**Background**

We sell golf equipment through club shops and our own catalogue. Players want an electric golf trolley that carries the bag at walking pace, steers from a handset, has its speed set at the grip, and goes home in a small car. The handset (433 MHz), the charger (for 25.2 V lithium packs), the plug-in anti-tip wheel and the firmware are separate jobs.

**Goals**

- Carry a 25 kg golf bag, 200 to 260 mm across.
- Reach at least 6 km/h, and climb 20% fully laden for some minutes.
- Drive for five hours on one charge, at a mean draw of 50 W.
- Roll freely by hand when the battery is flat.
- Stop from a key at the grip, even if the processor hangs. Stopped or without supply on a 10-degree slope, the trolley must not run away.
- Come apart without tools into pieces no longer than 750 mm.
- Hold two 42.7 mm balls, an A6 scorecard and an umbrella with a handle up to 30 mm thick.

**Constraints**

- Mass: 8.5 kg with battery and holders.
- Width: it must pass an 800 mm gate.
- Grip height: adjustable over 880 to 1,020 mm, in steps of at most 110 mm.
- The grip takes 150 N pressed down, as when the laden trolley is tipped up a kerb.
- The anti-tip wheel has a 16 mm stem and a 6 mm cross pin.
- Outdoor use on wet turf: IP44.
- Volume: 1,500 a year.
- This is a premium product. Finish and low weight matter more than the last saving, but hand-crafted pieces are out.
- We have a general metalworking and assembly shop, with suppliers for castings, forgings, sheet and tube work, extrusions, machining, printing, plastics, rubber, textiles, electronics and coatings. Nobody in the group laminates composites.

**Design reasoning**

**What the trolley has to withstand**

I design for 34.9 kg: the 25 kg bag and 9.9 kg of trolley. Three cases size most of it.

- Level turf: with rolling resistance at 8% of weight, the push is 34.9 × 9.81 × 0.08 = 27 N.
- A 20% climb adds 67 N, so 94 N in all.
- A hand presses 150 N on the grip. With the handle level, the grip is 552 mm from its hinge, which makes 83 N m. Both rear wheels then carry everything: (342 + 150) / 2 = 246 N each.

**1. Steer with the drive wheels**

One motor with a differential would need a second actuator to steer from the handset. Motors inside the wheels would put a power connector into each removable wheel. I put two gearmotors end to end in a 64 mm axle tube, one per rear wheel, and steer by their difference in speed.

The front wheel therefore has to skid sideways, so its tyre is hard, slick HDPE. It hangs on one bent leg, 36.5 mm to the left. A two-legged fork would need two matched legs. The offset costs little: about 150 N × 36.5 mm = 5.5 N m, or 12 MPa in the 20 by 2 mm tube. Two screws at the leg's foot set the tracking by 3 degrees each way.

**2. Torque and speed at a 330 mm wheel**

- Level: 27 N × 0.165 m / 2 = 2.2 N m per motor, against about 3 N m for hours in a closed axle (an estimate).
- 20% climb: 94 × 0.165 / 2 = 7.8 N m, against 9 rated for some minutes and 14 peak.
- Speed: 110 rpm gives 1.9 m/s, or 6.8 km/h.

A 72 mm motor is rated at 7 N m for some minutes, a tenth short of the climb. Torque grows about with a motor's length, so I take 72 × 9 / 7 = 93 mm. The two motors lengthen the axle by 42 mm and add 0.3 kg with it.

The gearbox shaft floats in a pocket of a separate stub shaft, so it carries no wheel load. The stub shaft is hardened 420 stainless in two bearings 28 mm apart. The wheel's middle overhangs the outer bearing by 84 mm, which loads that bearing with 246 × 112 / 28 = 984 N. At the 10 mm latch groove the shaft sees 246 N × 61 mm / 98 mm³ = 153 MPa.

**3. A wheel that drives, spins free or comes off**

Pushing a dead trolley through two 42:1 gearboxes would be hard work. Each shaft carries a collar with four studs, and each hub has a sprung keyhole latch. In the inner groove the studs engage by 5 mm. In the outer groove, 6.5 mm further out, the wheel clears them and turns on plain bushes. Held down past both grooves, the same latch lets the wheel come off altogether.

**4. A frame that comes apart, whose welds don't pass the handle's moment on**

A carbon frame would be lighter, but nobody here can laminate it. I use 25 mm aluminium tube.

Welding the mast straight to the axle would put 150 N × 543 mm = 81 N m on softened metal: 80 MPa in a 25 by 3 mm tube that has about 95 MPa left. Instead a cast node carries mast and front tube. Its elbow, 27 mm outside and 16 mm inside, sees 48 MPa, and its wall at the foot of the mast's sleeve 68.

Each tube slides 55 mm over a bonded 7075 sleeve until a sprung button clicks in. Two flat dogs take the twist. Where node and mast meet, the sleeve alone carries 78 N m / 740 mm³ = 105 MPa. The reamed part of the mast above its sleeve sees 79 N m / 840 mm³ = 94 MPa. Its weakest section is higher up, where the hinge lug's spigot ends: 82 N m / 770 mm³ = 106 MPa.

The upper cradle's strut has to be welded to the mast. I place that weld where the hinge lug's spigot backs the wall, and 82 N m / 1,450 mm³ gives 57 MPa. The spigot ends about 30 mm below the weld, so the heat's reach has to be checked there. Softened metal wouldn't bear the 106 MPa, and the spigot would have to be longer.

**5. A hinge that holds 83 N m by hand**

Plain friction faces at 14 mm radius would need 83 / (0.2 × 0.014) = 30 kN of clamping, far beyond a hand knob. Thirty-six face teeth carry the moment by shape: 5.9 kN over 36 flanks of 4 by 2.1 mm is 20 MPa. The M8 bolt takes the 3.4 kN that tries to part them, and 150 N × 87 mm / 14 mm = 0.9 kN more, because the middle of the grip stands to one side of the teeth.

Three turns of the knob let a spring lift the teeth clear. Steps of 10 degrees put the grip at 861, 954 or 1,041 mm.

With the teeth clear, a dropped handle would strike the elbow and could crush a finger there. A rubber buffer on the elbow, 22 mm across, keeps 30 mm open. The handle still folds by 100 degrees, where its teeth lock.

**6. Where the bag, battery and small things go**

The cradles are bent 11 mm tube, padded with foam rubber. A 260 mm bag touches the arms 90 mm from the middle, inside the tips at 115 mm. The front tube's nose rises by 37 degrees, nearly square to the bag, and carries its base. The battery sits on the front tube, 224 mm ahead of the axle, where it adds load to the front wheel. It is a 25.2 V, 10.4 Ah pack: 262 Wh.

Ball rings with 44 mm holes, a 175 by 124 mm card plate and an umbrella tube of 33.4 mm bore sit on the handle.

**7. Electronics and leads inside the frame**

The controller lies between the motors on a carrier screwed to the right motor's tail, and slides in with it. The control lead runs through elbow, mast and hinge, with a keyed connector in the mast joint. At the hinge it lies in five loose turns round the spring's guard, so that folding doesn't pull it. The aerial stands outside the metal on a sealed socket.

The stop key opens a closed loop. The processor brakes first. After about 1.5 s a separate timer disables both drivers and drops two relays, which short the motors whatever the processor does.

**Making it at 1,500 a year**

- Node: gravity die-cast A356, then milled. Its limbs and curved passage would waste most of a billet.
- Hinge lugs: forged 6061, turned and milled. Both are alike, so one die serves.
- Frame tubes: sawn or bent 6061. The 25 mm tubes bend at 56 mm radius and the leg at 45 mm.
- Axle tubes, housings, shafts, collars and hubs: turned.
- Wheels: moulded PA6-GF30 with tyres moulded over them. Ribs and rims need draft and even walls.
- Pod and board carrier: moulded in ASA and flame-retardant ABS.
- Elbow buffer: moulded in EPDM rubber.
- Tray, card plate, ball rings and latch plates: laser-cut, the first two also folded.
- Clamps and holder jaws: sawn from extrusion.
- Bought: gearmotors, battery, bearings, seals, connectors, switches, plungers and screws.

**Putting it together**

1. Weld axle tubes to node, and leg, post, strut and cradles to their tubes. Paint, then bond in sleeves, lugs and grip plug, and the buffer to the elbow.
2. Build each drive unit: bearings, shaft, circlip, seals, gearmotor, collar.
3. Slide in the right unit with the controller, draw out the leads and fit the sockets. Plug in the left motor and turn its unit as it goes in, to stow the spare lead.
4. Thread the control lead, close the hinge, fit the pod.
5. Fit front wheel and tray, latch on the rear wheels, click on both tubes, add holders and battery.

For service, three radial screws free the left drive unit, whose leads unplug at the axle's mouth. The right one brings the controller with it, so it comes out second, once the sockets in the node and the plug in the mast's sleeve are drawn out and their leads unplugged. The battery is unplugged before the front tube comes off.

**Check against the brief**

The parking brake asked for below isn't in the model that follows, and holds up its release.

- 25 kg bag, 200 to 260 mm: it fits; the bending of the cradles' 11 by 1.5 mm tubes beside their welds has to be worked out for bumps, then tested.
- 6 km/h: met, 6.8 at rated speed.
- 20% climb: met on rated torque, 7.8 against 9 N m. That is enough for 34.9 × 9 / 7.8 = 40 kg, parking brake included. The longer motors' rating, and their heating in the closed axle, are to be tested.
- Five hours: 262 Wh / 50 W = 5.2 h. This counts on pauses, since steady driving at full speed takes 27 N × 1.9 m/s = 51 W at the wheels alone. To be tested.
- Rolls by hand: met as drawn, since freed wheels clear the studs by 6.5 - 5 = 1.5 mm; the parking brake must not drag once it is let go, to keep it so.
- Stop key: to be tested with the firmware. If the processor hangs, the trolley first drives on for 1.5 s × 1.9 m/s = 2.9 m: would the buyer take that, or must the timer be shorter?
- No runaway: missed, and the creep is to be tested. On shorted motors I expect a creep of about 0.1 m/s on 10 degrees. With both wheels set free nothing holds: the slope pulls with 59 N against 27 N of rolling resistance. The rear wheels need a parking brake, set by hand before the grip is let go, that works in either groove and holds 12 N m between them: 59 N × 0.165 m = 9.7 N m, and the rest for added mass. Its place beside the removable wheels has to be worked out, and it adds mass.
- Apart without tools, 750 mm: met, with the handle folded on its mast. That piece is about 630 mm long and the front about 640. The axle measures 694 mm over its shafts.
- Balls, card, umbrella: met for size, with 44 mm for 42.7, 161 by 124 mm clear of the bar for 148 by 105, and 33.4 mm for 30. Wind on an open umbrella is to be tested.
- 8.5 kg: missed. I estimate 9.88 kg (axle 3.93, rear wheels 1.85, front with battery 2.5, mast and handle 1.6). I see no cheap way to save 1.38 kg, and the brake adds to it. Weight goes before cost here, so dearer ways have to be worked out, first in the axle. Failing them, would the buyer take a heavier trolley?
- 800 mm gate: met, 738 mm over the hub caps, or 751 with both wheels set free.
- Grip height: met, 861 to 1,041 mm in steps up to 93 mm.
- 150 N at the grip: to be tested. On level ground the tubes' 106 MPa stay below the 240 or so at which 6061-T6 yields. The node's 68 MPa calls for A356 in temper T6, which isn't specified yet. As the front rises, the grip swings further behind the mast's foot, so the stresses there must be worked out at full tilt. The bonded joints, and the mast just below the strut's weld, must be proved on a frame.
- Anti-tip wheel: the node has a 16.2 mm socket and a 6.2 mm pin hole, which leave stem and pin 0.2 mm of play; the fit is to be tested.
- IP44: to be tested.
- Premium cost: not costed.
- No hand-crafted pieces: still open, as the two welds round the axle are ground flush, and a way to do that by machine has to be found.

One more weak spot: the buffer on the elbow gives way when it is struck. Whether a handle dropped from its working height still leaves a finger's width open is to be tested.

design.py (build123d, millimetres) builds the pieces and their assembly, and ends with product, the parts list, where each made piece names the folder of its shop programs. Its other words: bodies: what moves as one, the first standing still; joins: how the copies of a body hold; joints: a tree, each at 0 in the pose drawn; after: joints that move first; holds_by: the pair that keeps a setting, or hand, or load; lifted: off the floor for this move; rolls: how it runs on the floor; springs: their two ends; cables: drawn only; order: each copy with the way it comes from, and how far; show: about six seconds of the product at work; comes_out: pulls right out; slack: loose by nature, but captive; along: threaded on before the wire is fixed; carries: the load of its use; yearly: how many are made in a year; spec: the ratings, loads, sizes and flows of such a product; turn: leaves its place by turning; drives: what moves each axis; tools: tool points with their payload. Part 1 of 4:

FILE: design.py
"""Electric golf trolley: three wheels, two gearmotors in the axle tube, click-together frame, folding handle."""

import math

from build123d import *


# ---------------------------------------------------------------- frame
# The handle's moment passes through node, sleeves and lugs, and through no weld. The welds stay as welded, and are sized for the softened metal.
TUBE_D, LOWER_WALL, MAST_WALL, HANDLE_WALL = 25, 2.5, 3, 2
BEND_R, LEG_BEND_R = 56, 45
LOWER_BORE, HANDLE_BORE = TUBE_D - 2 * LOWER_WALL, TUBE_D - 2 * HANDLE_WALL
AXLE_D, AXLE_WALL, AXLE_L = 64, 2.5, 518
AXLE_BORE = AXLE_D - 2 * AXLE_WALL
NODE_D, NODE_L, NODE_BLEND, LIMB_D, ELBOW_R = 68, 132, 8, 27, 40
NODE_BORE, ELBOW_BORE, LAP_D, LAP_L, LAP_PLAY = 58, 16, 61.5, 4, 0.1  # each axle tube laps into the node
BED_SLOPE, STUB_END, CRANK_AT, CRANK_ANGLE, NOSE_L = 7.5, 86, 480, 44.5, 149
ELBOW_RISE, ELBOW_AT, MAST_LEAN, MAST_JOINT, MAST_H = 14, 62, 3.5, 84, 586
ELBOW_ANGLE = 90 + MAST_LEAN - ELBOW_RISE
ELBOW_SETBACK = ELBOW_R * math.tan(math.radians(ELBOW_ANGLE / 2))
HANDLE_RISE, HANDLE_L, GRIP_L = 20, 552, 206
TIP_D, TIP_BORE, TIP_L, TIP_DEPTH, TIP_ANGLE, TIP_PIN_AT, TIP_PIN_D = 22, 16.2, 70, 34, -45, 56, 6.2  # socket of the anti-tip wheel, with 0.2 of play for stem and pin
BOSS_FOOT, BOSS_H, BOSS_TOP, BOSS_Y, BOSS_STOCK, BOSS_FACE = 28, 10, 37, 45, 0.8, 24  # pad of the battery's socket, in line with the elbow
SOCKET_THREAD, SOCKET_PITCH = 16, 1.5  # panel thread of an M12 power socket, IEC 61076-2-111
AERIAL_D, AERIAL_H, AERIAL_ANGLE, AERIAL_Y, AERIAL_FACE, AERIAL_WALL = 11, 15, 70, 52, 12, 2.5
SMA_THREAD, SMA_PITCH, SMA_FLATS, SMA_HEX, SMA_TOP, SMA_SHANK, SMA_TAIL = 6.35, 0.706, 8, 2, 8, 4, 6  # the aerial's socket: SMA, 1/4-36 UNS at both ends
AERIAL_SEAT = NODE_BORE / 2 + AERIAL_WALL
LEAD_D, LEAD_HOLE = 3, 12  # the control lead, and the least bore on its way, which passes its JST SH plugs
CLEAR_M3, CLEAR_M4 = 3.4, 4.5
EDGE = 0.5

# ---------------------------------------------------------------- click joints, z from the tube's mouth
CLICK_BORE, SLEEVE_D, SLEEVE_IN, SLEEVE_OUT, SLEEVE_LEAD = 20.5, 20.44, 36, 55, 3
DOG_W, DOG_L, DOG_LEAD = 14, 9, 1.5  # two flat dogs of the node take the steering torque
SLOT_W, SLOT_L, SLOT_R = DOG_W + 0.05, DOG_L + 1, 2.6
BUTTON_AT, BUTTON_D, BUTTON_HOLE, BUTTON_TRAVEL, BUTTON_TOP = 22, 6, 6.2, 4, 14
PLUNGER_D, PLUNGER_FLOOR, PLUNGER_COLLAR, PLUNGER_SEAT, PLUNGER_TOP = 8, -1, 9, 8, 9
RING_D, RING_L = 28, 4
CONTACT_D, CONTACT_L, CONTACT_FLANGE, CONTACT_GAP, CONTACT_KEY = 10, 7, 1.5, 0.5, 1.5
DOCK_BORE, DOCK_PLUG_L, DOCK_SOCKET_L, DOCK_RING, DOCK_RING_CORD = 16, 13, 16, 13, 1.5
DOCK_FLOOR = SLEEVE_OUT - DOCK_PLUG_L - 0.8 * DOCK_RING_CORD
DOCK_SEAT = SLEEVE_OUT + CONTACT_FLANGE + CONTACT_GAP + DOCK_SOCKET_L
PLUG_SCREW_AT, SOCKET_SCREW_AT, DOCK_SCREW_TIP = SLEEVE_OUT - 7, DOCK_SEAT - 4.5, 6  # a screw clocks and holds each half of the docking connector

# ---------------------------------------------------------------- drive, z from the gearbox's face outward
HOUSING_L, HOUSING_FLANGE, HOUSING_WAIST, HOUSING_LAND, HOUSING_PLUG, HOUSING_PLAY = 45, 3, 48, 4, 21, 0.1
GEARBOX_AT = AXLE_L / 2 + HOUSING_FLANGE - HOUSING_L
# The axle tube's mouth is wider than its seat, so that the O-ring passes the screw holes untouched and then meets a cone of 15 degrees.
AXLE_SEAT, AXLE_MOUTH, AXLE_CONE_AT, AXLE_CONE_L, AXLE_SEAT_END = 59.5, 60.7, 29, 2.2, -2
HOUSING_D, HOUSING_MOUTH, HOUSING_STEP = AXLE_SEAT - HOUSING_PLAY, AXLE_MOUTH - HOUSING_PLAY, 31.5
O_RING_D, O_RING_CORD, O_RING_AT, O_RING_GROOVE, O_RING_FLOOR = 55, 2.5, 24, 3.15, 55.5
RADIAL_AT, RADIAL_ANGLES, RADIAL_DEPTH = 36, (0, 180, 270), 8
GEAR_D, GEAR_L, GEAR_PCD, GEAR_PILOT, GEAR_PILOT_L, GEAR_TAP = 48, 42, 40, 30, 2, 8
MOTOR_D, MOTOR_L, ENCODER_D, ENCODER_L, TERMINAL_AT, TAIL_SCREW, TAIL_TAP = 45, 93, 28, 9, 18, 13, 7
TAIL_AT = -GEAR_L - MOTOR_L
GEAR_SCREW_L, GEAR_SCREW_SEAT, GEAR_SCREW_BORE, SEALING_T = 45, 38, 8, 1
DRIVE_END_D, DRIVE_FLATS, GEAR_SHAFT_END = 10, 8, 13.2
SHAFT_START, SHAFT_END, POCKET_W, POCKET_L, POCKET_R, POCKET_DEPTH = 2.8, 130, DRIVE_FLATS + 0.15, 11.6, 2.6, 11  # the gearbox's shaft floats in this pocket
# bore, outside, width, and the rings' facing diameters
BEARING_6903, BEARING_6902, BEARING_608 = (17, 30, 7, 21.2, 21.7), (15, 28, 7, 19.2, 19.7), (8, 22, 7, 12.5, 13.1)
INNER_BEARING_AT, OUTER_BEARING_AT, SHAFT_SHOULDER = 4.3, 32, 19
SHOULDER_AT = OUTER_BEARING_AT + BEARING_6902[2]
BORE_CLIP = (31.4, 1.3, 1.2)  # groove diameter, groove width, thickness: DIN 472 30
SEAL_D, SEAL_W, WEB_BORE, SEAT_D = 24, 5, 22, 15
SHAFT_D, JOURNAL_D, GROOVE_D, GROOVE_W, FREEWHEEL = 12, 11.95, 10, 3.3, 6.5
COLLAR_D, COLLAR_AT, COLLAR_L = 48, 47.5, 9
PIN_D, PIN_SEAT, PIN_L, STUD_L, STUD_IN, STUD_PCD, STUD_HOLE = 5, 4.97, 40, 12, 6.5, 35, 5.4

# ---------------------------------------------------------------- rear wheel
WHEEL_D, TYRE_W, TYRE_LIP, TYRE_EDGE = 330, 56, 2, 3
AXLE_Z = WHEEL_D / 2
RIM_AT, RIM_W, RIM_IN, RIM_OUT, RIM_WALL, RIM_EDGE = 311, 54.5, 147, 161, 2.2, 4
RIDGE_H, RIDGE_W = 1.2, 4  # the tyre is moulded on over this ridge
RIM_COVER_D, RIM_COVER_BORE, RIM_COVER_T = 2 * RIM_OUT - 1, 2 * RIM_IN + 0.4, 1.5
DRAFT = 0.6
TAPER = math.tan(math.radians(DRAFT))
SPOKE_BACK, SPOKE_FRONT, SPOKE_FROM, SPOKE_TO = 14, 45, 10, 148.3
SPOKE_ROOT, SPOKE_TIP, SPOKE_BEVEL = 38, 24, 6
RIB, CROSS_RIBS = 1.4, (62, 104)
WHEEL_FILLET, BOSS_FILLET = 1.2, 1  # in the corners of spokes and nave, and under the cap
NAVE_D, NAVE_TOP, NAVE_BOSS, NAVE_END = 42, 48, 28, 54.5
NAVE_FLOOR, NAVE_WEB, NAVE_RECESS, NAVE_HOLE = 47, 3, 22, 10.2
HUB_CAP_D, HUB_CAP_WALL, HUB_CAP_LEAD, HUB_CAP_STRETCH, HUB_CAP_ROOM = 34, 2.5, 2, 0.6, 0.8
TREAD_LINES, TREAD_COUNT, TREAD_W, TREAD_DEPTH, TREAD_POINT = (-22.5, -7.5, 7.5, 22.5), 24, 1.6, 0.8, 11
WHEEL_TURNS = (0, -45)  # left, right
DRIVE_PLATE_T, HUB_GAP = 3, 0.5
HUB_AT = GEARBOX_AT + COLLAR_AT + COLLAR_L + HUB_GAP + DRIVE_PLATE_T
HUB_FLANGE_D, HUB_FLANGE_L, HUB_SHANK_D = 46, 9, 25
HUB_SEAT_D, HUB_SEAT_L, HUB_HEX, HUB_PILOT = 22.5, 12, 19, 10  # the seat centres the wheel, the hexagon drives it, and a screw in the pilot holds it on
HUB_SHOULDER, HUB_HEX_END = RIM_AT + SPOKE_BACK - HUB_AT, RIM_AT + NAVE_FLOOR - HUB_AT
HUB_L = HUB_HEX_END + NAVE_WEB
HUB_PRESS, HEX_PLAY, HUB_STUD_DEPTH, HUB_SCREW_L, WHEEL_SCREW_L = 0.08, 0.05, 4, 12, 12
INNER_BUSH_D, OUTER_BUSH_D, BUSH_L, OUTER_BUSH_AT, HUB_BORE, HUB_BORE_L = 16, 14, 15, 48, 13.5, 71
BUSH_BORE, BUSH_PRESS = SHAFT_D + 0.03, 0.09  # the bushes are drawn as sold; pressed in, their bores close by the oversize, to 12 E10
LATCH_T, LATCH_W, LATCH_NECK, LATCH_TAIL, LATCH_SHOULDER, LATCH_TOP = 3, 17, 10, -15, 12, 28
LATCH_TRAVEL, LATCH_PLAY, LATCH_R, KEYHOLE_D, LATCH_SEAT, LATCH_NOTCH = 3, 0.2, 2, 12.8, -8.5, 3.6
LATCH_DEPTH = LATCH_T + 0.2
LATCH_SPRING = dict(wire=0.35, outer=3, active_coils=10, free_length=12.8, fitted_length=LATCH_SEAT - LATCH_TAIL + LATCH_TRAVEL)
GROOVE_AT, GROOVE_OVERRUN = HUB_AT - GEARBOX_AT - 0.05, HUB_GAP + 0.2  # the driving groove is wider inward, so that the latch drops in with the wheel pushed against its collar
DRIVING_GROOVE, FREEWHEEL_GROOVE = (GROOVE_AT - GROOVE_OVERRUN, GROOVE_AT + GROOVE_W), (GROOVE_AT + FREEWHEEL, GROOVE_AT + FREEWHEEL + GROOVE_W)

# ---------------------------------------------------------------- front wheel and leg
FRONT_D, FRONT_TYRE_W, FRONT_TYRE_EDGE, FRONT_TURN = 172, 24, 7, -80
FRONT_RIM_OUT, FRONT_RIM_IN, FRONT_RIM_W, FRONT_RIDGE, FRONT_RIDGE_W = 77.5, 74, 22, 69, 3.4
FRONT_KEY_IN, FRONT_KEY_OUT, FRONT_KEY_W = 79.4, 81.6, 16  # the tyre is moulded round this T
FRONT_HUB_D, FRONT_HUB_W, FRONT_HUB_BORE, FRONT_SEAT_D = 28.5, 28, 20, BEARING_608[1] - 0.08
FRONT_SPOKE_W, FRONT_SPOKE_T, FRONT_RIB_W, FRONT_RIB_H = 9, 3.6, 2.6, 14
FRONT_BOLT_D, FRONT_BOLT_L, FRONT_SPACER_D, FRONT_SPACER_BORE, SHIM_T, WASHER_T = 8, 70, 12, 8.2, 1, 1.6
FRONT_SPACER_L = FRONT_HUB_W - 2 * BEARING_608[2]
LEG_D, LEG_WALL, LEG_AT, LEG_KNEE, LEG_RAKE = 20, 2, 138, 8, 26.5
CARRIER_D, CARRIER_FLATS, CARRIER_HEAD, CARRIER_TOP, CARRIER_EDGE = 24, 17, 12, 42, 3
CARRIER_SPIGOT = LEG_D - 2 * LEG_WALL - 0.25
LEG_OFFSET = FRONT_HUB_W / 2 + FRONT_SPACER_L + CARRIER_FLATS / 2
TRACK_SCREW_AT, TRACK_HOLE, TRACK_WASHER_T, TRACK_RANGE = 21, 5.2, 0.8, 3

# ---------------------------------------------------------------- bag cradles
CRADLE_D, CRADLE_WALL, CRADLE_MIDDLE, CRADLE_R, CRADLE_ANGLE, CRADLE_ARM = 11, 1.5, 24, 100, 44, 46
CRADLE_LEAN, CRADLE_SUNK = 40.5, 2
PAD_D, PAD_FROM, PAD_PROUD = 16, 9, 1.5
POST_D, POST_AT, POST_H, POST_FLARE_D, POST_FLARE_L = 16, 434, 92, 22, 45
STRUT_D, STRUT_AT, STRUT_L, STRUT_FLARE_D, STRUT_FLARE_L = 12, 493, 135, 16, 30
CORD_D, BALL_D, BALL_BORE = 3.5, 25, 8

# ---------------------------------------------------------------- handle hinge, z from the teeth's middle plane
HINGE_Y, BARREL_D, BARREL_L, BARREL_EDGE, NECK_L, NECK_BLEND = -16, 32, 34, 2, 24, 2
BARREL_BORE, BARREL_FLOOR, BARREL_RECESS, BARREL_RECESS_L = 24, 22.5, 16.5, 1.2
SPIGOT_BORE, SPIGOT_D, SPIGOT_L, SPIGOT_R, SPIGOT_MOUTH = HANDLE_BORE, HANDLE_BORE - 0.25, 96, 1.5, 1.25  # each lug is bonded into its tube; in the mast its spigot backs the wall under the strut's weld
TEETH, TOOTH_ANGLE, TOOTH_STOCK, TOOTH_PLAY = 36, 60, 1.3, 0.02  # Hirth teeth with pointed crests, which slide into mesh from any angle
TOOTH_TURN = (180 / TEETH - (HANDLE_RISE + 90 - MAST_LEAN) % (360 / TEETH)) / 2  # two like lugs mesh with the handle at its working height
TOOTH_FALL = math.tan(math.pi / TEETH / 2) / math.tan(math.radians(TOOTH_ANGLE / 2))
BOLT_D, BOLT_SHANK, BOLT_PRESS, BOLT_HEAD_D, BOLT_HEAD_L, BOLT_STEP, BOLT_END = 10, 9.93, 0.08, 16, 2.2, 36.5, 54  # the shank guides the handle's lug over its whole lift
BOLT_THREAD, BOLT_PITCH, RELIEF_D, RELIEF_L = 8, 1.25, 6.2, 2.5
HINGE_SPRING = dict(wire=1.2, outer=12.7, active_coils=11, free_length=74, fitted_length=2 * BARREL_FLOOR)
GUARD_D, GUARD_WALL, GUARD_L = 15, 1, 2 * BARREL_FLOOR - 1
# The lead lies in loose turns between guard and barrel; over the whole fold their radius changes by 1.3
LOOP_R, LOOP_TURNS, LOOP_BEND, BUNG_AT, BUNG_L = (GUARD_D + BARREL_BORE) / 4, 5, 10, 18, 8
KNOB_D, KNOB_NECK_D, KNOB_NECK_L, KNOB_CENTRE, KNOB_TAP, KNOB_TURNS = 40, 28, 9, 36, 22, 3
KNOB_RECESS, KNOB_RECESS_L = 10.5, 3  # room for the end of the bolt's shank
KNOB_AT = BARREL_L - BARREL_RECESS_L + WASHER_T
HINGE_LIFT = KNOB_TURNS * BOLT_PITCH
FOLD_DOWN, FOLD_UP = 100, 142  # just short of where the grip meets the elbow's buffer, and of the upper cradle; the teeth lock every 10 degrees
ELBOW_BUFFER_D, ELBOW_BUFFER_H, ELBOW_BUFFER_AT = 22, 30, -39  # on the elbow's straight end, z from the mast's mouth

# ---------------------------------------------------------------- controls, z out of the handle's right side
POD_AT, POD_L, POD_W, POD_FOOT, POD_TOP, POD_WALL, POD_R, POD_SCREW, POD_BOSS = 453, 86, 25, 7.5, 30, 1.8, 6, 35.5, 6.4
POD_FILLET, POST_FILLET = POD_WALL / 2, 0.5  # under the ceiling: along the walls, and round bosses and posts
POD_TILT = 12  # upward, so that the knob stays clear of the mast when the handle falls
GASKET_T, GASKET_GAP, GASKET_FOOT, GASKET_COLLAR, GASKET_BORE = 1.5, 1.25, 7, 9, 9.6
POD_SEAL_T, POD_SEAL_GAP, POD_SEAL_W, POD_SEAL_GRIP, CONTROL_H = 2, 1.4, 18, 0.04, 8  # the shoulders of knob, keys and lamp squeeze a foam seal against the ceiling
KEYPAD_L, KEYPAD_W, KEYPAD_SCREWS, KEYPAD_POST = 62, 18, ((-11.5, -3.5), (8, 0)), 4.6
KEYPAD_TOP = POD_TOP - POD_WALL - POD_SEAL_GAP - CONTROL_H
POT_X, STOP_X, DISTANCE_X, LAMP_AT = 21, -2, -21, (-11.5, 4)
STOP_D, STOP_PROUD, STOP_TRAVEL, KEY_D, KEY_PROUD, LAMP_D = 12, 7, 1.5, 6, 0.5, 3  # a gloved finger finds the stop key, and misses the flush distance key
POT_BUSH, POT_BUSH_L, POT_SHAFT, POT_FLAT, POT_END = 9.5, 6, 6, 4.5, KEYPAD_TOP + 22
KEYPAD_PLUG_X, KEYPAD_R, KEYPAD_HOLE = -21, 2, 2.4
DIAL_D, DIAL_AT, DIAL_L, DIAL_SCREW_AT, DIAL_RECESS, DIAL_RECESS_L = 18, POD_TOP + 0.8, 12, 6.5, 10.5, 2.8
PILOT_2_2, PILOT_2_9, BOARD_T = 1.8, 2.35, 1.6

# ---------------------------------------------------------------- controller, x along the axle to the right
BOARD_L, BOARD_W, BOARD_R, BOARD_AT, BOARD_SCREW, BOARD_HOLE = 137, 52, 2, -10, (50, 20), 3.2
SLED_FROM, SLED_TO, SLED_WALL, SLED_RIM, SLED_POST, SLED_END_TOP = -56, GEARBOX_AT + TAIL_AT, 2, -17, 6, -6
SLED_R = NODE_BORE / 2 - 0.5
BATTERY_PLUG, HANDLE_PLUG, AERIAL_PLUG = (21, -21), (-25.5, -22.5), (-12.5, 21.5)
MOTOR_PLUG, ENCODER_PLUG = (49.5, 2.5), (38, 21.5)  # the left motor's are these, turned half round

# ---------------------------------------------------------------- battery, x forward along the lower tube
TRAY_AT, TRAY_L, TRAY_W, TRAY_T, TRAY_LIP, TRAY_R = 221, 178, 93, 2, 20, 8
CLAMP_ATS, CLAMP_L, CLAMP_W, CLAMP_H, CLAMP_GAP, CLAMP_SCREW, CLAMP_R = (152, 284), 22, 42, 16, 0.5, 16, 2
TRAY_STUD_L, TRAY_STUD_HOLE = 40, 4
BAG_L, BAG_W, BAG_H, CLOTH, BAG_R, BAG_FOOT_R, LID_SKIRT = 166, 90, 104, 2, 14, 3, 30
BAG_BULGE, BAG_SEAM, BAG_EDGE, BAG_SLIT, BAG_HOLE_AT = 5, 10, 6, 8, 66
BAG_SEAM_AT, PIPING_D = 48, 2.4
STRAP_XS, STRAP_W, STRAP_T, STRAP_END = (-30, 38), 24, 1.5, 4
PACK_L, PACK_W, PACK_H, PACK_AT, PACK_GLAND = 150, 84, 98, -4, 4

# ---------------------------------------------------------------- holders on the handle
JAW_AT, JAW_L, JAW_W, JAW_TOP, JAW_FOOT, JAW_GAP = 244, 48, 16, 27, -15, 0.5
JAW_SCREW, JAW_SCREW_Z, JAW_SCREW_SEAT, CARD_SCREW, CARD_TAP = 7, 19.5, 11.5, (16, 9), 11
# Ball rings and scorecard plate are polished aluminium, for the mass behind the axle
RINGS_T, RINGS_X, RINGS_Y, RINGS_D, RINGS_HOLE, RINGS_BRIDGE = 3, -16, 44, 54, 44, 40  # the holes pass golf balls of 42.7 mm
RISER_T = 4
CARD_FROM, CARD_L, CARD_W, CARD_T, CARD_FLANGE, CARD_R = 253, 175, 124, 1.5, 15, 5
TEE_XS, TEE_L, TEE_W, TEE_DOWN = (32, 50, 68, 96), 11, 4, 8.5
COVER_T, CLIP_T, CLIP_W, BUFFER_D, BUFFER_AT = 0.5, 3, 14, 12, 402
CARD_Z = JAW_TOP + RINGS_T + RISER_T
BROLLY_AT, BROLLY_LEAN, BROLLY_D, BROLLY_WALL, BROLLY_FROM, BROLLY_L = 195, 8, 35, 0.8, 58, 163
BROLLY_EDGE = 0.25  # its rims are broken
EYE_D, EYE_BORE, EYE_T, EYE_BOSS, EYE_TOP, EYE_R = 33, TUBE_D + 0.5, 16, 17, 27, 4.5
STEM_D, STEM_PITCH, STEM_THREAD_TOP, STEM_SPIGOT, BASE_T, BASE_HOLE, BASE_HOLE_AT = 10, 1, 32, 8, 5, 8, -10.5
POINT_D, POINT_HOLE, POINT_TIP, POINT_TOP = 7, 7.1, 6, 13.5  # the stem's dog point keys the holder to the grip
CAP_T, CAP_IN = 3, 10
GRIP_PLUG_T, GRIP_PLUG_IN = 11, 19


# ---------------------------------------------------------------- places
def polar(r, angle):
    return r * math.cos(math.radians(angle)), r * math.sin(math.radians(angle))


def radial(angle, r, z):
    """A place on a cylinder about Z, with its own z pointing outward."""
    return Rot(0, 0, angle) * Pos(r, 0, z) * Rot(0, 90, 0)


def point(place, x=0, y=0, z=0):
    return [round(v, 3) for v in (place * Pos(x, y, z)).position]


def way(place, x=0, y=0, z=0):
    return [round(v, 6) for v in ((place * Pos(x, y, z)).position - place.position).normalized()]


FLIP, UPRIGHT = Rot(180, 0, 0), Rot(0, 90, 0)
AXLE = Pos(0, 0, AXLE_Z)
LEFT, RIGHT = AXLE * Rot(90, 0, 0), AXLE * Rot(0, 0, 180) * Rot(90, 0, 0)
DRIVES = [side * Pos(0, 0, GEARBOX_AT) for side in (LEFT, RIGHT)]
SHAFTS = [drive * Rot(0, 0, turn) for drive, turn in zip(DRIVES, WHEEL_TURNS)]
HUBS = [shaft * Pos(0, 0, HUB_AT - GEARBOX_AT) for shaft in SHAFTS]
RIMS = [shaft * Pos(0, 0, RIM_AT - GEARBOX_AT) for shaft in SHAFTS]
SLED = AXLE * Rot(0, 0, 90)
BOARD = SLED * Pos(0, 0, BOARD_AT)
NODE_BOSS, NODE_AERIAL = radial(ELBOW_RISE, 0, -BOSS_Y), radial(AERIAL_ANGLE, AERIAL_SEAT, -AERIAL_Y)
NODE_TIP = radial(TIP_ANGLE, TIP_L, 0)
BOSS = LEFT * NODE_BOSS
PLUG = BOSS * Pos(0, 0, BOSS_TOP) * Rot(0, 0, 38)
AERIAL = LEFT * NODE_AERIAL
BED = AXLE * Rot(0, 0, 180) * Rot(0, BED_SLOPE, 0)
NOSE = BED * Pos(CRANK_AT, 0, 0) * Rot(0, -CRANK_ANGLE, 0)
LEG = NOSE * Pos(LEG_AT, 0, 0) * Rot(0, 90, 0) * Rot(0, 0, 90)
LEG_L = (LEG.position.Z - FRONT_D / 2) / math.cos(math.radians(LEG_RAKE))
LEG_SKEW = CRANK_ANGLE - BED_SLOPE - LEG_RAKE
FOOT = Pos(LEG_OFFSET, 0, 0) * Rot(LEG_SKEW - 90, 0, 0) * Pos(0, 0, -LEG_L)
LEG_PATH = [Vector(), *((FOOT * Pos(0, 0, z)).position for z in (LEG_L - LEG_KNEE, CARRIER_HEAD))]
CARRIER = LEG * FOOT
FRONT = Pos(CARRIER.position.X, 0, FRONT_D / 2) * Rot(90, 0, 0)
POST = BED * Pos(POST_AT, 0, 0) * Rot(0, -90, 0)
ELBOW = LEFT * Rot(0, 0, ELBOW_RISE)
MAST = Pos((ELBOW * Pos(ELBOW_AT, 0, 0)).position) * Rot(0, -MAST_LEAN, 0)
LOWER_MOUTH = Pos(STUB_END, 0, 0) * Rot(0, 90, 0) * Rot(0, 0, 180)
CLICKS = [BED * LOWER_MOUTH, MAST * Pos(0, 0, MAST_JOINT)]
NODE_CLICKS = [LEFT.inverse() * click for click in CLICKS]
STRUT = MAST * Pos(0, 0, STRUT_AT) * Rot(0, -90 - CRADLE_LEAN, 0)
CRADLES = [POST * Pos(POST_H, 0, 0) * Rot(0, CRADLE_LEAN, 0), STRUT * Pos(STRUT_L, 0, 0)]
HINGE = Pos(*point(MAST, 0, HINGE_Y, MAST_H)) * Rot(90, 0, 0)
BARRELS = [HINGE * Rot(0, 0, MAST_LEAN - 90) * FLIP, HINGE * Rot(0, 0, HANDLE_RISE)]
NECK = Pos(0, 0, -HINGE_Y) * UPRIGHT
HANDLE = Pos(*point(MAST, 0, 2 * HINGE_Y, MAST_H)) * Rot(0, -HANDLE_RISE, 0)
HANDLE_POD = Pos(POD_AT, 0, 0) * Rot(POD_TILT - 90, 0, 0)
POD = HANDLE * HANDLE_POD
JAW = HANDLE * Pos(JAW_AT, 0, 0)
CARD = HANDLE * Pos(CARD_FROM, 0, CARD_Z)
HANDLE_STEM = Pos(HANDLE_L, BROLLY_AT, 0) * Rot(0, HANDLE_RISE - BROLLY_LEAN, 0)
BROLLY = HANDLE * HANDLE_STEM
GRIP_PLUG = BROLLY * Pos(0, GRIP_L - BROLLY_AT, 0) * Rot(-90, 0, 0) * Rot(0, 0, -90)
TRAY = BED * Pos(TRAY_AT, 0, CLAMP_H)
BAG = TRAY * Pos(0, 0, TRAY_T)
STUD_PLACES = [polar(STUD_PCD / 2, 45 + 90 * k) for k in range(4)]
GEAR_PLACES = [polar(GEAR_PCD / 2, 45 + 90 * k) for k in range(4)]
TAIL_PLACES = [(-TAIL_SCREW, -TAIL_SCREW), (TAIL_SCREW, -TAIL_SCREW)]
HUB_SCREW_PLACES = [(-STUD_PCD / 2, 0), (STUD_PCD / 2, 0)]
BOARD_PLACES = [(i * BOARD_SCREW[0], j * BOARD_SCREW[1]) for i in (-1, 1) for j in (-1, 1)]
CARD_PLACES = [(i * CARD_SCREW[0], j * CARD_SCREW[1]) for i in (-1, 1) for j in (-1, 1)]
CLIP_PLACES = [(JAW_AT + x - CARD_FROM, y) for x, y in CARD_PLACES[2:]]
TRAY_PLACES = [(x - TRAY_AT, j * CLAMP_SCREW) for x in CLAMP_ATS for j in (-1, 1)]
CRADLE_KNEE = CRADLE_MIDDLE / 2 + CRADLE_R * math.tan(math.radians(CRADLE_ANGLE / 2))
CRADLE_TIP = Pos(0, CRADLE_KNEE, 0) * Rot(0, 0, 90 - CRADLE_ANGLE) * Pos(CRADLE_KNEE - CRADLE_MIDDLE / 2 + CRADLE_ARM, 0, 0)
UP = (Align.CENTER, Align.CENTER, Align.MIN)
DOWN = (Align.CENTER, Align.CENTER, Align.MAX)


# ---------------------------------------------------------------- sketches
def outline(corners, plane=Plane.XY):
    """A polygon; a third number rounds that corner."""
    with BuildSketch() as sketch:
        with BuildLine():
            Polyline(*[corner[:2] for corner in corners], close=True)
        make_face()
        for corner in corners:
            if len(corner) > 2:
                fillet(sketch.vertices().sort_by_distance((*corner[:2], 0))[0], corner[2])
    return plane * sketch.sketch


def turned(*corners):
    """Half the section of a round piece, from corners (diameter, z) or (diameter, z, radius)."""
    return outline([(d / 2, *rest) for d, *rest in corners], Plane.XZ)


def bush(d, bore, length, z=0, edge=0.3):
    """Half the section of a ring with broken outer edges."""
    return turned((bore, z), (d - 2 * edge, z), (d, z + edge), (d, z + length - edge), (d - 2 * edge, z + length), (bore, z + length))


def strip(path, t, plane):
    """The section of bent sheet. path: its middle line, which turns left at each corner; a third number is the inside radius."""
    spots = [Vector(*corner[:2]) for corner in path]
    lefts = [(b - a).normalized().rotate(Axis.Z, 90) * (t / 2) for a, b in zip(spots, spots[1:])]
    shifts = [lefts[0], *(a + b for a, b in zip(lefts, lefts[1:])), lefts[-1]]
    inner = [((p + s).X, (p + s).Y, *corner[2:]) for p, s, corner in zip(spots, shifts, path)]
    outer = [((p - s).X, (p - s).Y, *(r + t for r in corner[2:])) for p, s, corner in zip(spots, shifts, path)]
    return outline(outer + inner[::-1], plane)


def annulus(d, wall, plane):
    with BuildSketch(plane) as sketch:
        Circle(d / 2)
        Circle(d / 2 - wall, mode=Mode.SUBTRACT)
    return sketch.sketch


def pilot(d, depth):
    """The room of a moulded hole below z = 0, for a thread-forming screw."""
    with BuildPart() as room:
        Cone(d / 2 - depth * TAPER * 0.7, d / 2 + depth * TAPER * 0.3, depth, align=DOWN)
    return room.part


def tapped(d, pitch, depth):
    """The room of a blind tapped hole below z = 0, with the drill's run-on and point."""
    core, deep = round(d - pitch, 1), depth + 3 * pitch
    with BuildPart() as room:
        revolve(turned((0, 1), (d, 1), (d, -depth), (core, -depth), (core, -deep), (0, -deep - 0.3 * core)), Axis.Z)
    return room.part


# ---------------------------------------------------------------- axle and click joints
def elbow_bend(d, start):
    """The elbow's bend as a rod of diameter d, from start along its rise."""
    with BuildPart() as rod:
        with BuildLine() as path:
            foot = Line((start, 0), (ELBOW_AT - ELBOW_SETBACK, 0))
            JernArc(foot @ 1, (1, 0), ELBOW_R, ELBOW_ANGLE)
        with BuildSketch(Plane.YZ.offset(start)):
            Circle(d / 2)
        sweep(path=path.line)
    return Rot(0, 0, ELBOW_RISE) * rod.part


def node_outside():
    """The node without its hollows: barrel, front stub, mast elbow, anti-tip socket and pad."""
    half, root, straight, (stub, mast) = NODE_L / 2, NODE_BORE / 3, ELBOW_SETBACK - MAST_JOINT, NODE_CLICKS
    with BuildPart() as pad:
        with BuildSketch(Plane.XY.offset(-BOSS_H)):
            with BuildLine():
                end = CenterArc((0, 0), BOSS_FOOT / 2, -88, 176)
                Polyline(end @ 1, *[(-BOSS_Y, k * (BOSS_FOOT / 2 + BOSS_Y * math.tan(math.radians(2)))) for k in (1, -1)], end @ 0)
            make_face()
        extrude(amount=BOSS_H + BOSS_STOCK, dir=(0, 0, 1), taper=20)
    with BuildPart() as part:
        with BuildSketch(Plane.YZ):
            with BuildLine():
                Bezier((AXLE_D / 2, -half), (AXLE_D / 2 + 1.1 * (NODE_D - AXLE_D) / 2, 0), (AXLE_D / 2, half), weights=(1, 10, 1))  # two cones, for draft, with a round crown
                Polyline((AXLE_D / 2, half), (0, half), (0, -half), (AXLE_D / 2, -half))
            make_face()
        revolve(axis=Axis.Z)
        add(stub * round_part((0, root - STUB_END), (LIMB_D, root - STUB_END), (LIMB_D, DOG_L), (0, DOG_L)))
        add(NODE_TIP * round_part((0, root - TIP_L), (TIP_D, root - TIP_L), (TIP_D, 0), (0, 0)))
        add(elbow_bend(LIMB_D, root))
        add(mast * round_part((0, straight), (LIMB_D, straight), (TUBE_D, 0), (TUBE_D, DOG_L), (0, DOG_L)))
        fillet([edge for wire in part.faces().sort_by(SortBy.AREA)[-1].inner_wires() for edge in wire.edges()], NODE_BLEND)
        # The pad runs into the elbow, with draft along the axle.
        add(NODE_BOSS * Pos(0, 0, BOSS_TOP) * Rot(0, 1, 0) * pad.part)
    return part.part


def node_core(reach=0):
    """The barrel's bore and the lead's way up the elbow. reach: beyond the finished ends."""
    with BuildPart() as core:
        Cylinder(NODE_BORE / 2, NODE_L + 2 * reach, rotation=(0, 0, 90))
        add(elbow_bend(ELBOW_BORE, NODE_BORE / 3))
        with Locations(NODE_CLICKS[1] * Pos(0, 0, ELBOW_SETBACK - MAST_JOINT)):
            Cylinder(ELBOW_BORE / 2, MAST_JOINT - ELBOW_SETBACK + DOG_L + reach, align=UP)
    return core.part


def sleeve_seat():
    """What is cut from a limb's end: the sleeve's seat, and all of the wall above z = 0 but two dogs."""
    half = DOG_W / 2
    with BuildPart() as room:
        for k in (-1, 1):
            extrude(outline([(k * half, 0), (k * LIMB_D, 0), (k * LIMB_D, DOG_L), (k * (half - DOG_LEAD), DOG_L), (k * half, DOG_L - DOG_LEAD)], Plane.XZ), LIMB_D, both=True)
        with Locations((0, 0, -SLEEVE_IN)):
            Cylinder(CLICK_BORE / 2, SLEEVE_IN + DOG_L, align=UP)
    return room.part


def make_centre_node():
    with BuildPart() as part:
        add(node_outside())
        add(node_core(), mode=Mode.SUBTRACT)
        with Locations(*[side * Pos(0, 0, NODE_L / 2) for side in (Pos(), FLIP)]):
            Hole(LAP_D / 2, LAP_L)
        with Locations(*NODE_CLICKS):
            add(sleeve_seat(), mode=Mode.SUBTRACT)
        add(NODE_CLICKS[0] * Pos(0, 0, -RING_L) * ring(2 * LIMB_D, TUBE_D, RING_L + DOG_L), mode=Mode.SUBTRACT)
        with Locations(NODE_TIP):
            CounterSinkHole(TIP_BORE / 2, TIP_BORE / 2 + EDGE, TIP_DEPTH, 90)
        with Locations((*polar(TIP_PIN_AT, TIP_ANGLE), 0)):
            Cylinder(TIP_PIN_D / 2, 2 * TIP_D, mode=Mode.SUBTRACT)
        for place, face, d, depth in ((NODE_BOSS * Pos(0, 0, BOSS_TOP), BOSS_FACE, SOCKET_THREAD, 2 * BOSS_H), (NODE_AERIAL, AERIAL_FACE, SMA_THREAD, AERIAL_D)):
            with Locations(place):
                Cylinder(face / 2, 3, align=UP, mode=Mode.SUBTRACT)
                Cylinder(d / 2, depth, align=DOWN, mode=Mode.SUBTRACT)
    return part.part


def make_axle_tube():
    """z from the middle of the axle."""
    start, shoulder, end, cone, seat_end = NODE_L / 2 - LAP_L + LAP_PLAY, NODE_L / 2, AXLE_L / 2, GEARBOX_AT + AXLE_CONE_AT, GEARBOX_AT + AXLE_SEAT_END
    lap = LAP_D - LAP_PLAY
    with BuildPart() as part:
        revolve(turned((AXLE_BORE, start), (lap - 0.6, start), (lap, start + 0.3), (lap, shoulder), (AXLE_D, shoulder), (AXLE_D, end), (AXLE_MOUTH + 0.8, end), (AXLE_MOUTH, end - 0.4),
                       (AXLE_MOUTH, cone + AXLE_CONE_L), (AXLE_SEAT, cone), (AXLE_SEAT, seat_end), (AXLE_BORE, seat_end - EDGE)), Axis.Z)
        with Locations(*[radial(angle, AXLE_D / 2, GEARBOX_AT + RADIAL_AT) for angle in RADIAL_ANGLES]):
            Hole(CLEAR_M4 / 2, AXLE_D / 8)
    return part.part


def make_joint_sleeve():
    with BuildPart() as part:
        revolve(turned((LEAD_HOLE + 2 * EDGE, -SLEEVE_IN), (SLEEVE_D - 2 * EDGE, -SLEEVE_IN), (SLEEVE_D, EDGE - SLEEVE_IN), (SLEEVE_D, SLEEVE_OUT - SLEEVE_LEAD), (SLEEVE_D - 1.6, SLEEVE_OUT),
                       (DOCK_BORE + 0.6, SLEEVE_OUT), (DOCK_BORE, SLEEVE_OUT - 0.3), (DOCK_BORE, DOCK_FLOOR), (LEAD_HOLE, DOCK_FLOOR), (LEAD_HOLE, EDGE - SLEEVE_IN)), Axis.Z)
        with Locations(radial(0, SLEEVE_D / 2, BUTTON_AT)):
            CounterBoreHole(PLUNGER_D / 2, PLUNGER_COLLAR / 2 + 0.1, SLEEVE_D / 2 - PLUNGER_SEAT, SLEEVE_D / 2)
        with Locations(radial(90, SLEEVE_D / 2, PLUG_SCREW_AT)):
            Hole(3 / 2, SLEEVE_D / 4)
    return part.part


def click_mouth(depth):
    """What is cut from a tube that clicks on: the reamed bore with its lead-in, two slots for the dogs and the button's hole."""
    with BuildPart() as room:
        revolve(turned((0, 0), (CLICK_BORE + 2 * EDGE, 0), (CLICK_BORE, EDGE), (CLICK_BORE, depth), (0, depth)), Axis.Z)
        with BuildSketch(Plane.XZ):
            RectangleRounded(SLOT_W, 2 * SLOT_L, SLOT_R)
        extrude(amount=TUBE_D, both=True)
        with Locations(radial(0, 0, BUTTON_AT)):
            Cylinder(BUTTON_HOLE / 2, TUBE_D, align=UP)
    return room.part


def make_elbow_buffer():
    """z from the mast's mouth. Its foot is coped to the elbow, and it keeps a finger's width open under the folded grip."""
    top, straight = LIMB_D / 2 + ELBOW_BUFFER_H, ELBOW_SETBACK - MAST_JOINT
    with BuildPart() as part:
        add(radial(0, 0, ELBOW_BUFFER_AT) * round_part((0, 0), (ELBOW_BUFFER_D, 0), (ELBOW_BUFFER_D, top, 3), (0, top)))
        add(round_part((0, straight), (LIMB_D, straight), (TUBE_D, 0), (0, 0)), mode=Mode.SUBTRACT)
    return part.part


def make_trim_ring():
    with BuildPart() as part:
        revolve(bush(RING_D, TUBE_D + 0.1, RING_L), Axis.Z)
    return part.part


# ---------------------------------------------------------------- drive
def make_end_housing():
    """One bore takes the gearbox's pilot and the inner bearing."""
    flange, groove, clip, outer = HOUSING_L - HOUSING_FLANGE, O_RING_AT + O_RING_GROOVE, INNER_BEARING_AT - BORE_CLIP[1], BEARING_6902[1]
    with BuildPart() as part:
        revolve(turned((GEAR_PILOT + 2 * EDGE, 0), (HOUSING_D - 2, 0), (HOUSING_D, 1), (HOUSING_D, HOUSING_LAND), (HOUSING_WAIST, HOUSING_LAND),
                       (HOUSING_WAIST, HOUSING_PLUG), (HOUSING_D, HOUSING_PLUG), (HOUSING_D, O_RING_AT), (O_RING_FLOOR, O_RING_AT), (O_RING_FLOOR, groove), (HOUSING_D, groove),
                       (HOUSING_D, HOUSING_STEP - 0.6), (HOUSING_MOUTH, HOUSING_STEP), (HOUSING_MOUTH, flange), (AXLE_D, flange), (AXLE_D, HOUSING_L - 1), (AXLE_D - 2, HOUSING_L),
                       (SEAL_D + 2 * EDGE, HOUSING_L), (SEAL_D, HOUSING_L - EDGE), (SEAL_D, HOUSING_L - SEAL_W), (WEB_BORE, HOUSING_L - SEAL_W), (WEB_BORE, SHOULDER_AT),
                       (outer, SHOULDER_AT), (outer, OUTER_BEARING_AT - 0.2), (GEAR_PILOT, OUTER_BEARING_AT - 2),
                       (GEAR_PILOT, INNER_BEARING_AT), (BORE_CLIP[0], INNER_BEARING_AT), (BORE_CLIP[0], clip), (GEAR_PILOT, clip), (GEAR_PILOT, EDGE)), Axis.Z)
        with Locations(*[(x, y, HOUSING_L) for x, y in GEAR_PLACES]):
            CounterBoreHole(CLEAR_M4 / 2, GEAR_SCREW_BORE / 2, HOUSING_L - GEAR_SCREW_SEAT)
        with Locations(*[radial(angle, HOUSING_MOUTH / 2, RADIAL_AT) for angle in RADIAL_ANGLES]):
            add(tapped(4, 0.7, RADIAL_DEPTH), mode=Mode.SUBTRACT)
    return part.part


def make_stub_shaft():
    """Its shoulder lies between the two bearings."""
    inner, shoulder, seat_end = BEARING_6903[0], INNER_BEARING_AT + BEARING_6903[2], COLLAR_AT + COLLAR_L
    grooves = [corner for start, end in (DRIVING_GROOVE, FREEWHEEL_GROOVE) for corner in ((JOURNAL_D, start), (GROOVE_D, start), (GROOVE_D, end), (JOURNAL_D, end))]
    with BuildPart() as part:
        revolve(turned((0, SHAFT_START), (inner - 2 * EDGE, SHAFT_START), (inner, SHAFT_START + EDGE), (inner, shoulder), (SHAFT_SHOULDER, shoulder), (SHAFT_SHOULDER, OUTER_BEARING_AT),
                       (SEAT_D, OUTER_BEARING_AT), (SEAT_D, SHOULDER_AT), (SEAT_D - 0.02, SHOULDER_AT + EDGE), (SEAT_D - 0.02, seat_end - EDGE), (SEAT_D - 1, seat_end), (JOURNAL_D, seat_end),
                       *grooves, (JOURNAL_D, SHAFT_END - 2), (JOURNAL_D - 2, SHAFT_END), (0, SHAFT_END)), Axis.Z)
        with BuildSketch(Plane.XY.offset(SHAFT_START)):
            RectangleRounded(POCKET_W, POCKET_L, POCKET_R)
        extrude(amount=POCKET_DEPTH, mode=Mode.SUBTRACT)
        with Locations(radial(0, 0, COLLAR_AT + COLLAR_L / 2)):
            Hole(PIN_D / 2)
    return part.part


def make_drive_collar():
    with BuildPart() as part:
        revolve(turned((SEAT_D + 2 * EDGE, 0), (COLLAR_D - 2, 0), (COLLAR_D, 1), (COLLAR_D, COLLAR_L - 1), (COLLAR_D - 2, COLLAR_L), (SEAT_D, COLLAR_L), (SEAT_D, EDGE)), Axis.Z)
        with Locations(*STUD_PLACES, radial(0, 0, COLLAR_L / 2)):
            Hole(PIN_SEAT / 2)
    return part.part


def make_board_carrier():
    """A shell with posts for the controller. Its end wall is screwed to the right motor's tail, so that both slide into the axle as one."""
    along = Plane.YZ.offset(SLED_FROM)
    with BuildPart() as end_wall:
        with BuildSketch(Plane.YZ.offset(SLED_TO)):
            Circle(SLED_R)
            Circle(ENCODER_D / 2 + 0.2, mode=Mode.SUBTRACT)
            add(outline([(-SLED_R, SLED_RIM), (-SLED_R, -SLED_R - 1), (SLED_R, -SLED_R - 1), (SLED_R, SLED_RIM), (SLED_R - 7, SLED_RIM), (SLED_R - 9, SLED_END_TOP), (9 - SLED_R, SLED_END_TOP), (7 - SLED_R, SLED_RIM)]), mode=Mode.INTERSECT)
            with Locations(*TAIL_PLACES):
                Circle(CLEAR_M3 / 2, mode=Mode.SUBTRACT)
        extrude(amount=-2 * SLED_WALL)
        split(bisect_by=Plane((SLED_TO - SLED_WALL, 0, CLEAR_M3 - TAIL_SCREW - 6), z_dir=(1, 0, -TAPER)))
    with BuildPart() as posts:
        with Locations(*[(x, y, BOARD_AT) for x, y in BOARD_PLACES]):
            Cone(SLED_POST / 2 + SLED_R * TAPER * 2, SLED_POST / 2, SLED_R, align=DOWN)
        Cylinder(SLED_R - 0.2, 2 * SLED_TO, rotation=(0, 90, 0), mode=Mode.INTERSECT)
    with BuildPart() as part:
        extrude(annulus(2 * SLED_R, SLED_WALL, along), SLED_TO - SLED_FROM - 1)
        split(bisect_by=Plane.XY.offset(SLED_RIM), keep=Keep.BOTTOM)
        add(end_wall.part)
        add(posts.part)
        with Locations(*[(x, y, BOARD_AT) for x, y in BOARD_PLACES]):
            add(pilot(PILOT_2_9, 8.4), mode=Mode.SUBTRACT)
    return part.part


def make_controller():
    with BuildPart() as part:
        with BuildSketch():
            RectangleRounded(BOARD_L, BOARD_W, BOARD_R)
            with Locations(*BOARD_PLACES):
                Circle(BOARD_HOLE / 2, mode=Mode.SUBTRACT)
        extrude(amount=BOARD_T)
    return part.part


# ---------------------------------------------------------------- rear wheel
def wheel_spoke(inset=0):
    """The upright spoke: wide at its open back, narrow at its face, and tapering toward the rim."""
    half, run = SPOKE_ROOT / 2 - inset, Vector((SPOKE_TIP - SPOKE_ROOT) / 2, SPOKE_TO - SPOKE_FROM, 0)
    face = half - SPOKE_BEVEL * (1 - inset / (SPOKE_FRONT - SPOKE_BACK))
    edge = () if inset else (1.5,)
    with BuildPart() as spoke:
        extrude(outline([(0, SPOKE_BACK), (half, SPOKE_BACK), (face, SPOKE_FRONT - inset, *edge), (0, SPOKE_FRONT - inset)], Plane.XZ.offset(-SPOKE_FROM)), run.length, dir=run.normalized())
        split(bisect_by=Plane.YZ)
        mirror(about=Plane.YZ)
    return spoke.part


def wheel_ribs():
    """The rib along the upright spoke, and those across it."""
    root = RIB / 2 + (NAVE_TOP - SPOKE_BACK) * TAPER
    section = [(-RIB / 2, SPOKE_BACK), (RIB / 2, SPOKE_BACK), (root, NAVE_TOP), (-root, NAVE_TOP)]
    with BuildPart() as ribs:
        extrude(outline(section, Plane.XZ), RIM_IN, dir=(0, 1, 0))
        for y in CROSS_RIBS:
            extrude(outline(section, Plane.YZ.shift_origin((0, y, 0))), SPOKE_ROOT / 2, both=True)
    return ribs.part


def rim_outside():
    """The corners (r, z) of the rim's outer face, with the ridge that keys the tyre."""
    ridge = [(RIM_OUT + h, SPOKE_BACK + k * RIDGE_W / 2) for h, k in ((0, -1), (RIDGE_H, -0.4), (RIDGE_H, 0.4), (0, 1))]
    return [(RIM_OUT - SPOKE_BACK * TAPER, 0), *ridge, (RIM_OUT - (RIM_W - SPOKE_BACK) * TAPER, RIM_W - 1)]


def off_parting(edge):
    return edge.center().Z > SPOKE_BACK + EDGE

def make_rear_wheel():
    back, front, deep = SPOKE_BACK * TAPER, (RIM_W - SPOKE_BACK) * TAPER, NAVE_TOP - SPOKE_BACK
    with BuildPart() as rooms:
        add(wheel_spoke(RIM_WALL))
        revolve(turned((NAVE_D + 0.6, SPOKE_BACK), (2 * RIM_IN - 0.6, SPOKE_BACK), (2 * (RIM_IN - deep * TAPER) - 0.6, NAVE_TOP), (NAVE_D + 0.6 + 2 * deep * TAPER, NAVE_TOP)), Axis.Z, mode=Mode.INTERSECT)
        add(wheel_ribs(), mode=Mode.SUBTRACT)
        fillet(rooms.edges().filter_by(off_parting), WHEEL_FILLET)
    with BuildPart() as nave_rooms:
        inner, outer = NAVE_BOSS - 1, NAVE_D - 2 * RIM_WALL
        revolve(turned((inner, SPOKE_BACK), (outer, SPOKE_BACK), (outer - 2 * deep * TAPER, NAVE_TOP - RIM_WALL), (inner + 2 * deep * TAPER, NAVE_TOP - RIM_WALL)), Axis.Z)
        with PolarLocations(0, 3):
            add(wheel_ribs(), mode=Mode.SUBTRACT)
        fillet(nave_rooms.edges().filter_by(off_parting), WHEEL_FILLET)
    with BuildPart() as rim:
        # The rim is double-walled, and cored from the inboard side.
        slit_in, slit_out = RIM_IN + back + RIM_WALL, RIM_OUT - back - RIM_WALL
        floor, near, far = RIM_W - RIM_WALL, slit_in + RIM_W * TAPER, slit_out - RIM_W * TAPER
        revolve(outline([(RIM_IN + back, 0), (slit_in, 0), (near, floor - 1.5), (near + 1.5, floor), (far - 1, floor), (far, floor - 1), (slit_out, 0),
                         *rim_outside(), (RIM_OUT - front - 1, RIM_W), (RIM_IN + front, RIM_W, RIM_EDGE), (RIM_IN, SPOKE_BACK)], Plane.XZ), Axis.Z)
    outboard, inboard = rim.part.split(Plane.XY.offset(SPOKE_BACK), Keep.BOTH)
    with BuildPart() as part:
        # The spokes are blended into nave and rim as far as the parting; the rim's inboard side comes after.
        add(outboard)
        revolve(turned((0, SPOKE_BACK), (NAVE_D, SPOKE_BACK), (NAVE_D - 2 * deep * TAPER, NAVE_TOP, 2), (NAVE_BOSS, NAVE_TOP, BOSS_FILLET), (NAVE_BOSS, NAVE_END, 1), (0, NAVE_END)), Axis.Z)
        with PolarLocations(0, 3):
            add(wheel_spoke())
        fillet(part.edges(Select.NEW).filter_by(off_parting), WHEEL_FILLET)
        add(inboard)
        with PolarLocations(0, 3):
            add(rooms.part, mode=Mode.SUBTRACT)
        add(nave_rooms.part, mode=Mode.SUBTRACT)
        # The hub's socket: a round seat, a hexagon, and a web under the screw's washer.
        seat_end, recess = SPOKE_BACK + HUB_SEAT_L + EDGE, NAVE_FLOOR + NAVE_WEB
        revolve(turned((0, SPOKE_BACK), (HUB_SEAT_D + 2 * EDGE, SPOKE_BACK), (HUB_SEAT_D, SPOKE_BACK + EDGE), (HUB_SEAT_D, seat_end), (NAVE_HOLE, seat_end), (NAVE_HOLE, recess),
                       (NAVE_RECESS, recess, 1), (NAVE_RECESS + 0.4, NAVE_END), (0, NAVE_END)), Axis.Z, mode=Mode.SUBTRACT)
        with BuildSketch(Plane.XY.offset(NAVE_FLOOR)):
            RegularPolygon(HUB_HEX / 2, 6, major_radius=False)
        extrude(amount=seat_end - NAVE_FLOOR, taper=-DRAFT, mode=Mode.SUBTRACT)
    return part.part


def make_rear_tyre():
    """z from the rim's inboard edge. It is moulded onto the rim; the tread has four lines and three staggered rows of arrowheads."""
    top, middle, seat = TYRE_W - TYRE_LIP, TYRE_W / 2 - TYRE_LIP, [(2 * r, z) for r, z in rim_outside()[::-1]]
    floor = WHEEL_D - 2 * TREAD_DEPTH
    lines = [corner for z in TREAD_LINES for corner in ((WHEEL_D, middle + z - TREAD_W / 2), (floor, middle + z - TREAD_W / 2), (floor, middle + z + TREAD_W / 2), (WHEEL_D, middle + z + TREAD_W / 2))]
    half, slant = (TREAD_LINES[1] - TREAD_LINES[0]) / 2, 1.8 * TREAD_W
    with BuildPart() as arrow:
        extrude(outline([(-half, TREAD_POINT / 2), (0, -TREAD_POINT / 2), (half, TREAD_POINT / 2), (half, TREAD_POINT / 2 + slant), (0, slant - TREAD_POINT / 2), (-half, TREAD_POINT / 2 + slant)]), 2, dir=(0, 0, 1))
    with BuildPart() as part:
        revolve(turned((seat[-1][0] + 0.2, -TYRE_LIP), (WHEEL_D, -TYRE_LIP, TYRE_EDGE), *lines, (WHEEL_D, top, TYRE_EDGE), (seat[0][0] - 2 * (top - seat[0][1]), top), *seat), Axis.Z)
        with Locations(*[radial((k + row % 2 / 2) * 360 / TREAD_COUNT, floor / 2 + 0.1, middle + z + half) for row, z in enumerate(TREAD_LINES[:-1]) for k in range(TREAD_COUNT)]):
            add(arrow.part, mode=Mode.SUBTRACT)
    return part.part


def make_rim_cover():
    """It closes the rim's open side, where the tyre's mould backs the rim's wall."""
    with BuildPart() as part:
        extrude(annulus(RIM_COVER_D, (RIM_COVER_D - RIM_COVER_BORE) / 2, Plane.XY), RIM_COVER_T)
    return part.part


def make_hub_cap():
    top, bore = NAVE_END - NAVE_TOP + HUB_CAP_ROOM + HUB_CAP_WALL, NAVE_BOSS - HUB_CAP_STRETCH
    with BuildPart() as part:
        revolve(turned((NAVE_BOSS + 2 * BOSS_FILLET, 0), (HUB_CAP_D, 0), (HUB_CAP_D - 0.6, top, 2), (0, top), (0, top - HUB_CAP_WALL), (bore, top - HUB_CAP_WALL, 0.8), (bore, HUB_CAP_LEAD)), Axis.Z)
    return part.part


def latch_pocket():
    """The latch plate's way in the hub's flange: open at the top for its button."""
    wide, neck, floor, out = LATCH_W / 2 + LATCH_PLAY, LATCH_NECK / 2 + LATCH_PLAY, LATCH_TAIL - LATCH_TRAVEL, HUB_FLANGE_D / 2 + 4
    right = [(wide, floor, LATCH_R), (wide, LATCH_SHOULDER + 0.1, LATCH_R), (neck, LATCH_SHOULDER + 0.1), (neck, out)]
    return outline(right + [(-x, *rest) for x, *rest in right[::-1]])


def hub_blank():
    """The hub as it is turned. Both bushes go in from the flange's side."""
    seat, seat_end, blank, bush_end = HUB_SEAT_D + HUB_PRESS, HUB_SHOULDER + HUB_SEAT_L, HUB_SEAT_D - 0.4, OUTER_BUSH_AT + BUSH_L + EDGE
    return round_part((INNER_BUSH_D, 0), (HUB_FLANGE_D - 2 * EDGE, 0), (HUB_FLANGE_D, EDGE), (HUB_FLANGE_D, HUB_FLANGE_L - 1), (HUB_FLANGE_D - 2, HUB_FLANGE_L), (HUB_SHANK_D, HUB_FLANGE_L, 1.5),
                      (HUB_SHANK_D, HUB_SHOULDER), (seat, HUB_SHOULDER), (seat, seat_end - 1), (blank, seat_end), (blank, HUB_HEX_END - 2), (blank - 4, HUB_HEX_END),
                      (HUB_PILOT, HUB_HEX_END), (HUB_PILOT, HUB_L - 0.3), (HUB_PILOT - 0.6, HUB_L), (0, HUB_L), (0, HUB_BORE_L + 0.3 * HUB_BORE), (HUB_BORE, HUB_BORE_L),
                      (HUB_BORE, bush_end), (OUTER_BUSH_D, bush_end), (OUTER_BUSH_D, OUTER_BUSH_AT - 1), (INNER_BUSH_D, OUTER_BUSH_AT - 3))


def make_wheel_hub():
    with BuildPart() as part:
        add(hub_blank())
        with BuildSketch(Plane.XY.offset(HUB_SHOULDER + HUB_SEAT_L)):
            Circle(HUB_SHANK_D / 2)
            RegularPolygon((HUB_HEX - HEX_PLAY) / 2, 6, major_radius=False, mode=Mode.SUBTRACT)
        extrude(amount=HUB_L, mode=Mode.SUBTRACT)
        with Locations((0, 0, HUB_L)):
            Hole(6 / 2, HUB_L - HUB_BORE_L)
        extrude(latch_pocket(), LATCH_DEPTH, dir=(0, 0, 1), mode=Mode.SUBTRACT)
        with Locations(*STUD_PLACES):
            Hole(STUD_HOLE / 2, HUB_STUD_DEPTH)
        with Locations(*HUB_SCREW_PLACES):
            Hole(CLEAR_M3 / 2)
    return part.part


def make_latch_plate():
    right = [(LATCH_NOTCH / 2, LATCH_SEAT), (LATCH_NOTCH / 2, LATCH_TAIL), (LATCH_W / 2, LATCH_TAIL, LATCH_R + 0.2), (LATCH_W / 2, LATCH_SHOULDER, LATCH_R + 0.2), (LATCH_NECK / 2, LATCH_SHOULDER), (LATCH_NECK / 2, LATCH_TOP, 3)]
    with BuildPart() as part:
        extrude(outline(right + [(-x, *rest) for x, *rest in right[::-1]]), LATCH_T, dir=(0, 0, 1))
        Hole(GROOVE_D / 2 + 0.1)
        with Locations((0, LATCH_TRAVEL)):
            Hole(KEYHOLE_D / 2)
    return part.part


def make_drive_plate():
    with BuildPart() as part:
        with BuildSketch():
            Circle(HUB_FLANGE_D / 2)
            Circle(KEYHOLE_D / 2, mode=Mode.SUBTRACT)
            with Locations(*STUD_PLACES):
                Circle(STUD_HOLE / 2, mode=Mode.SUBTRACT)
            with Locations(*HUB_SCREW_PLACES):
                Circle(3 / 2, mode=Mode.SUBTRACT)
        extrude(amount=DRIVE_PLATE_T)
    return part.part
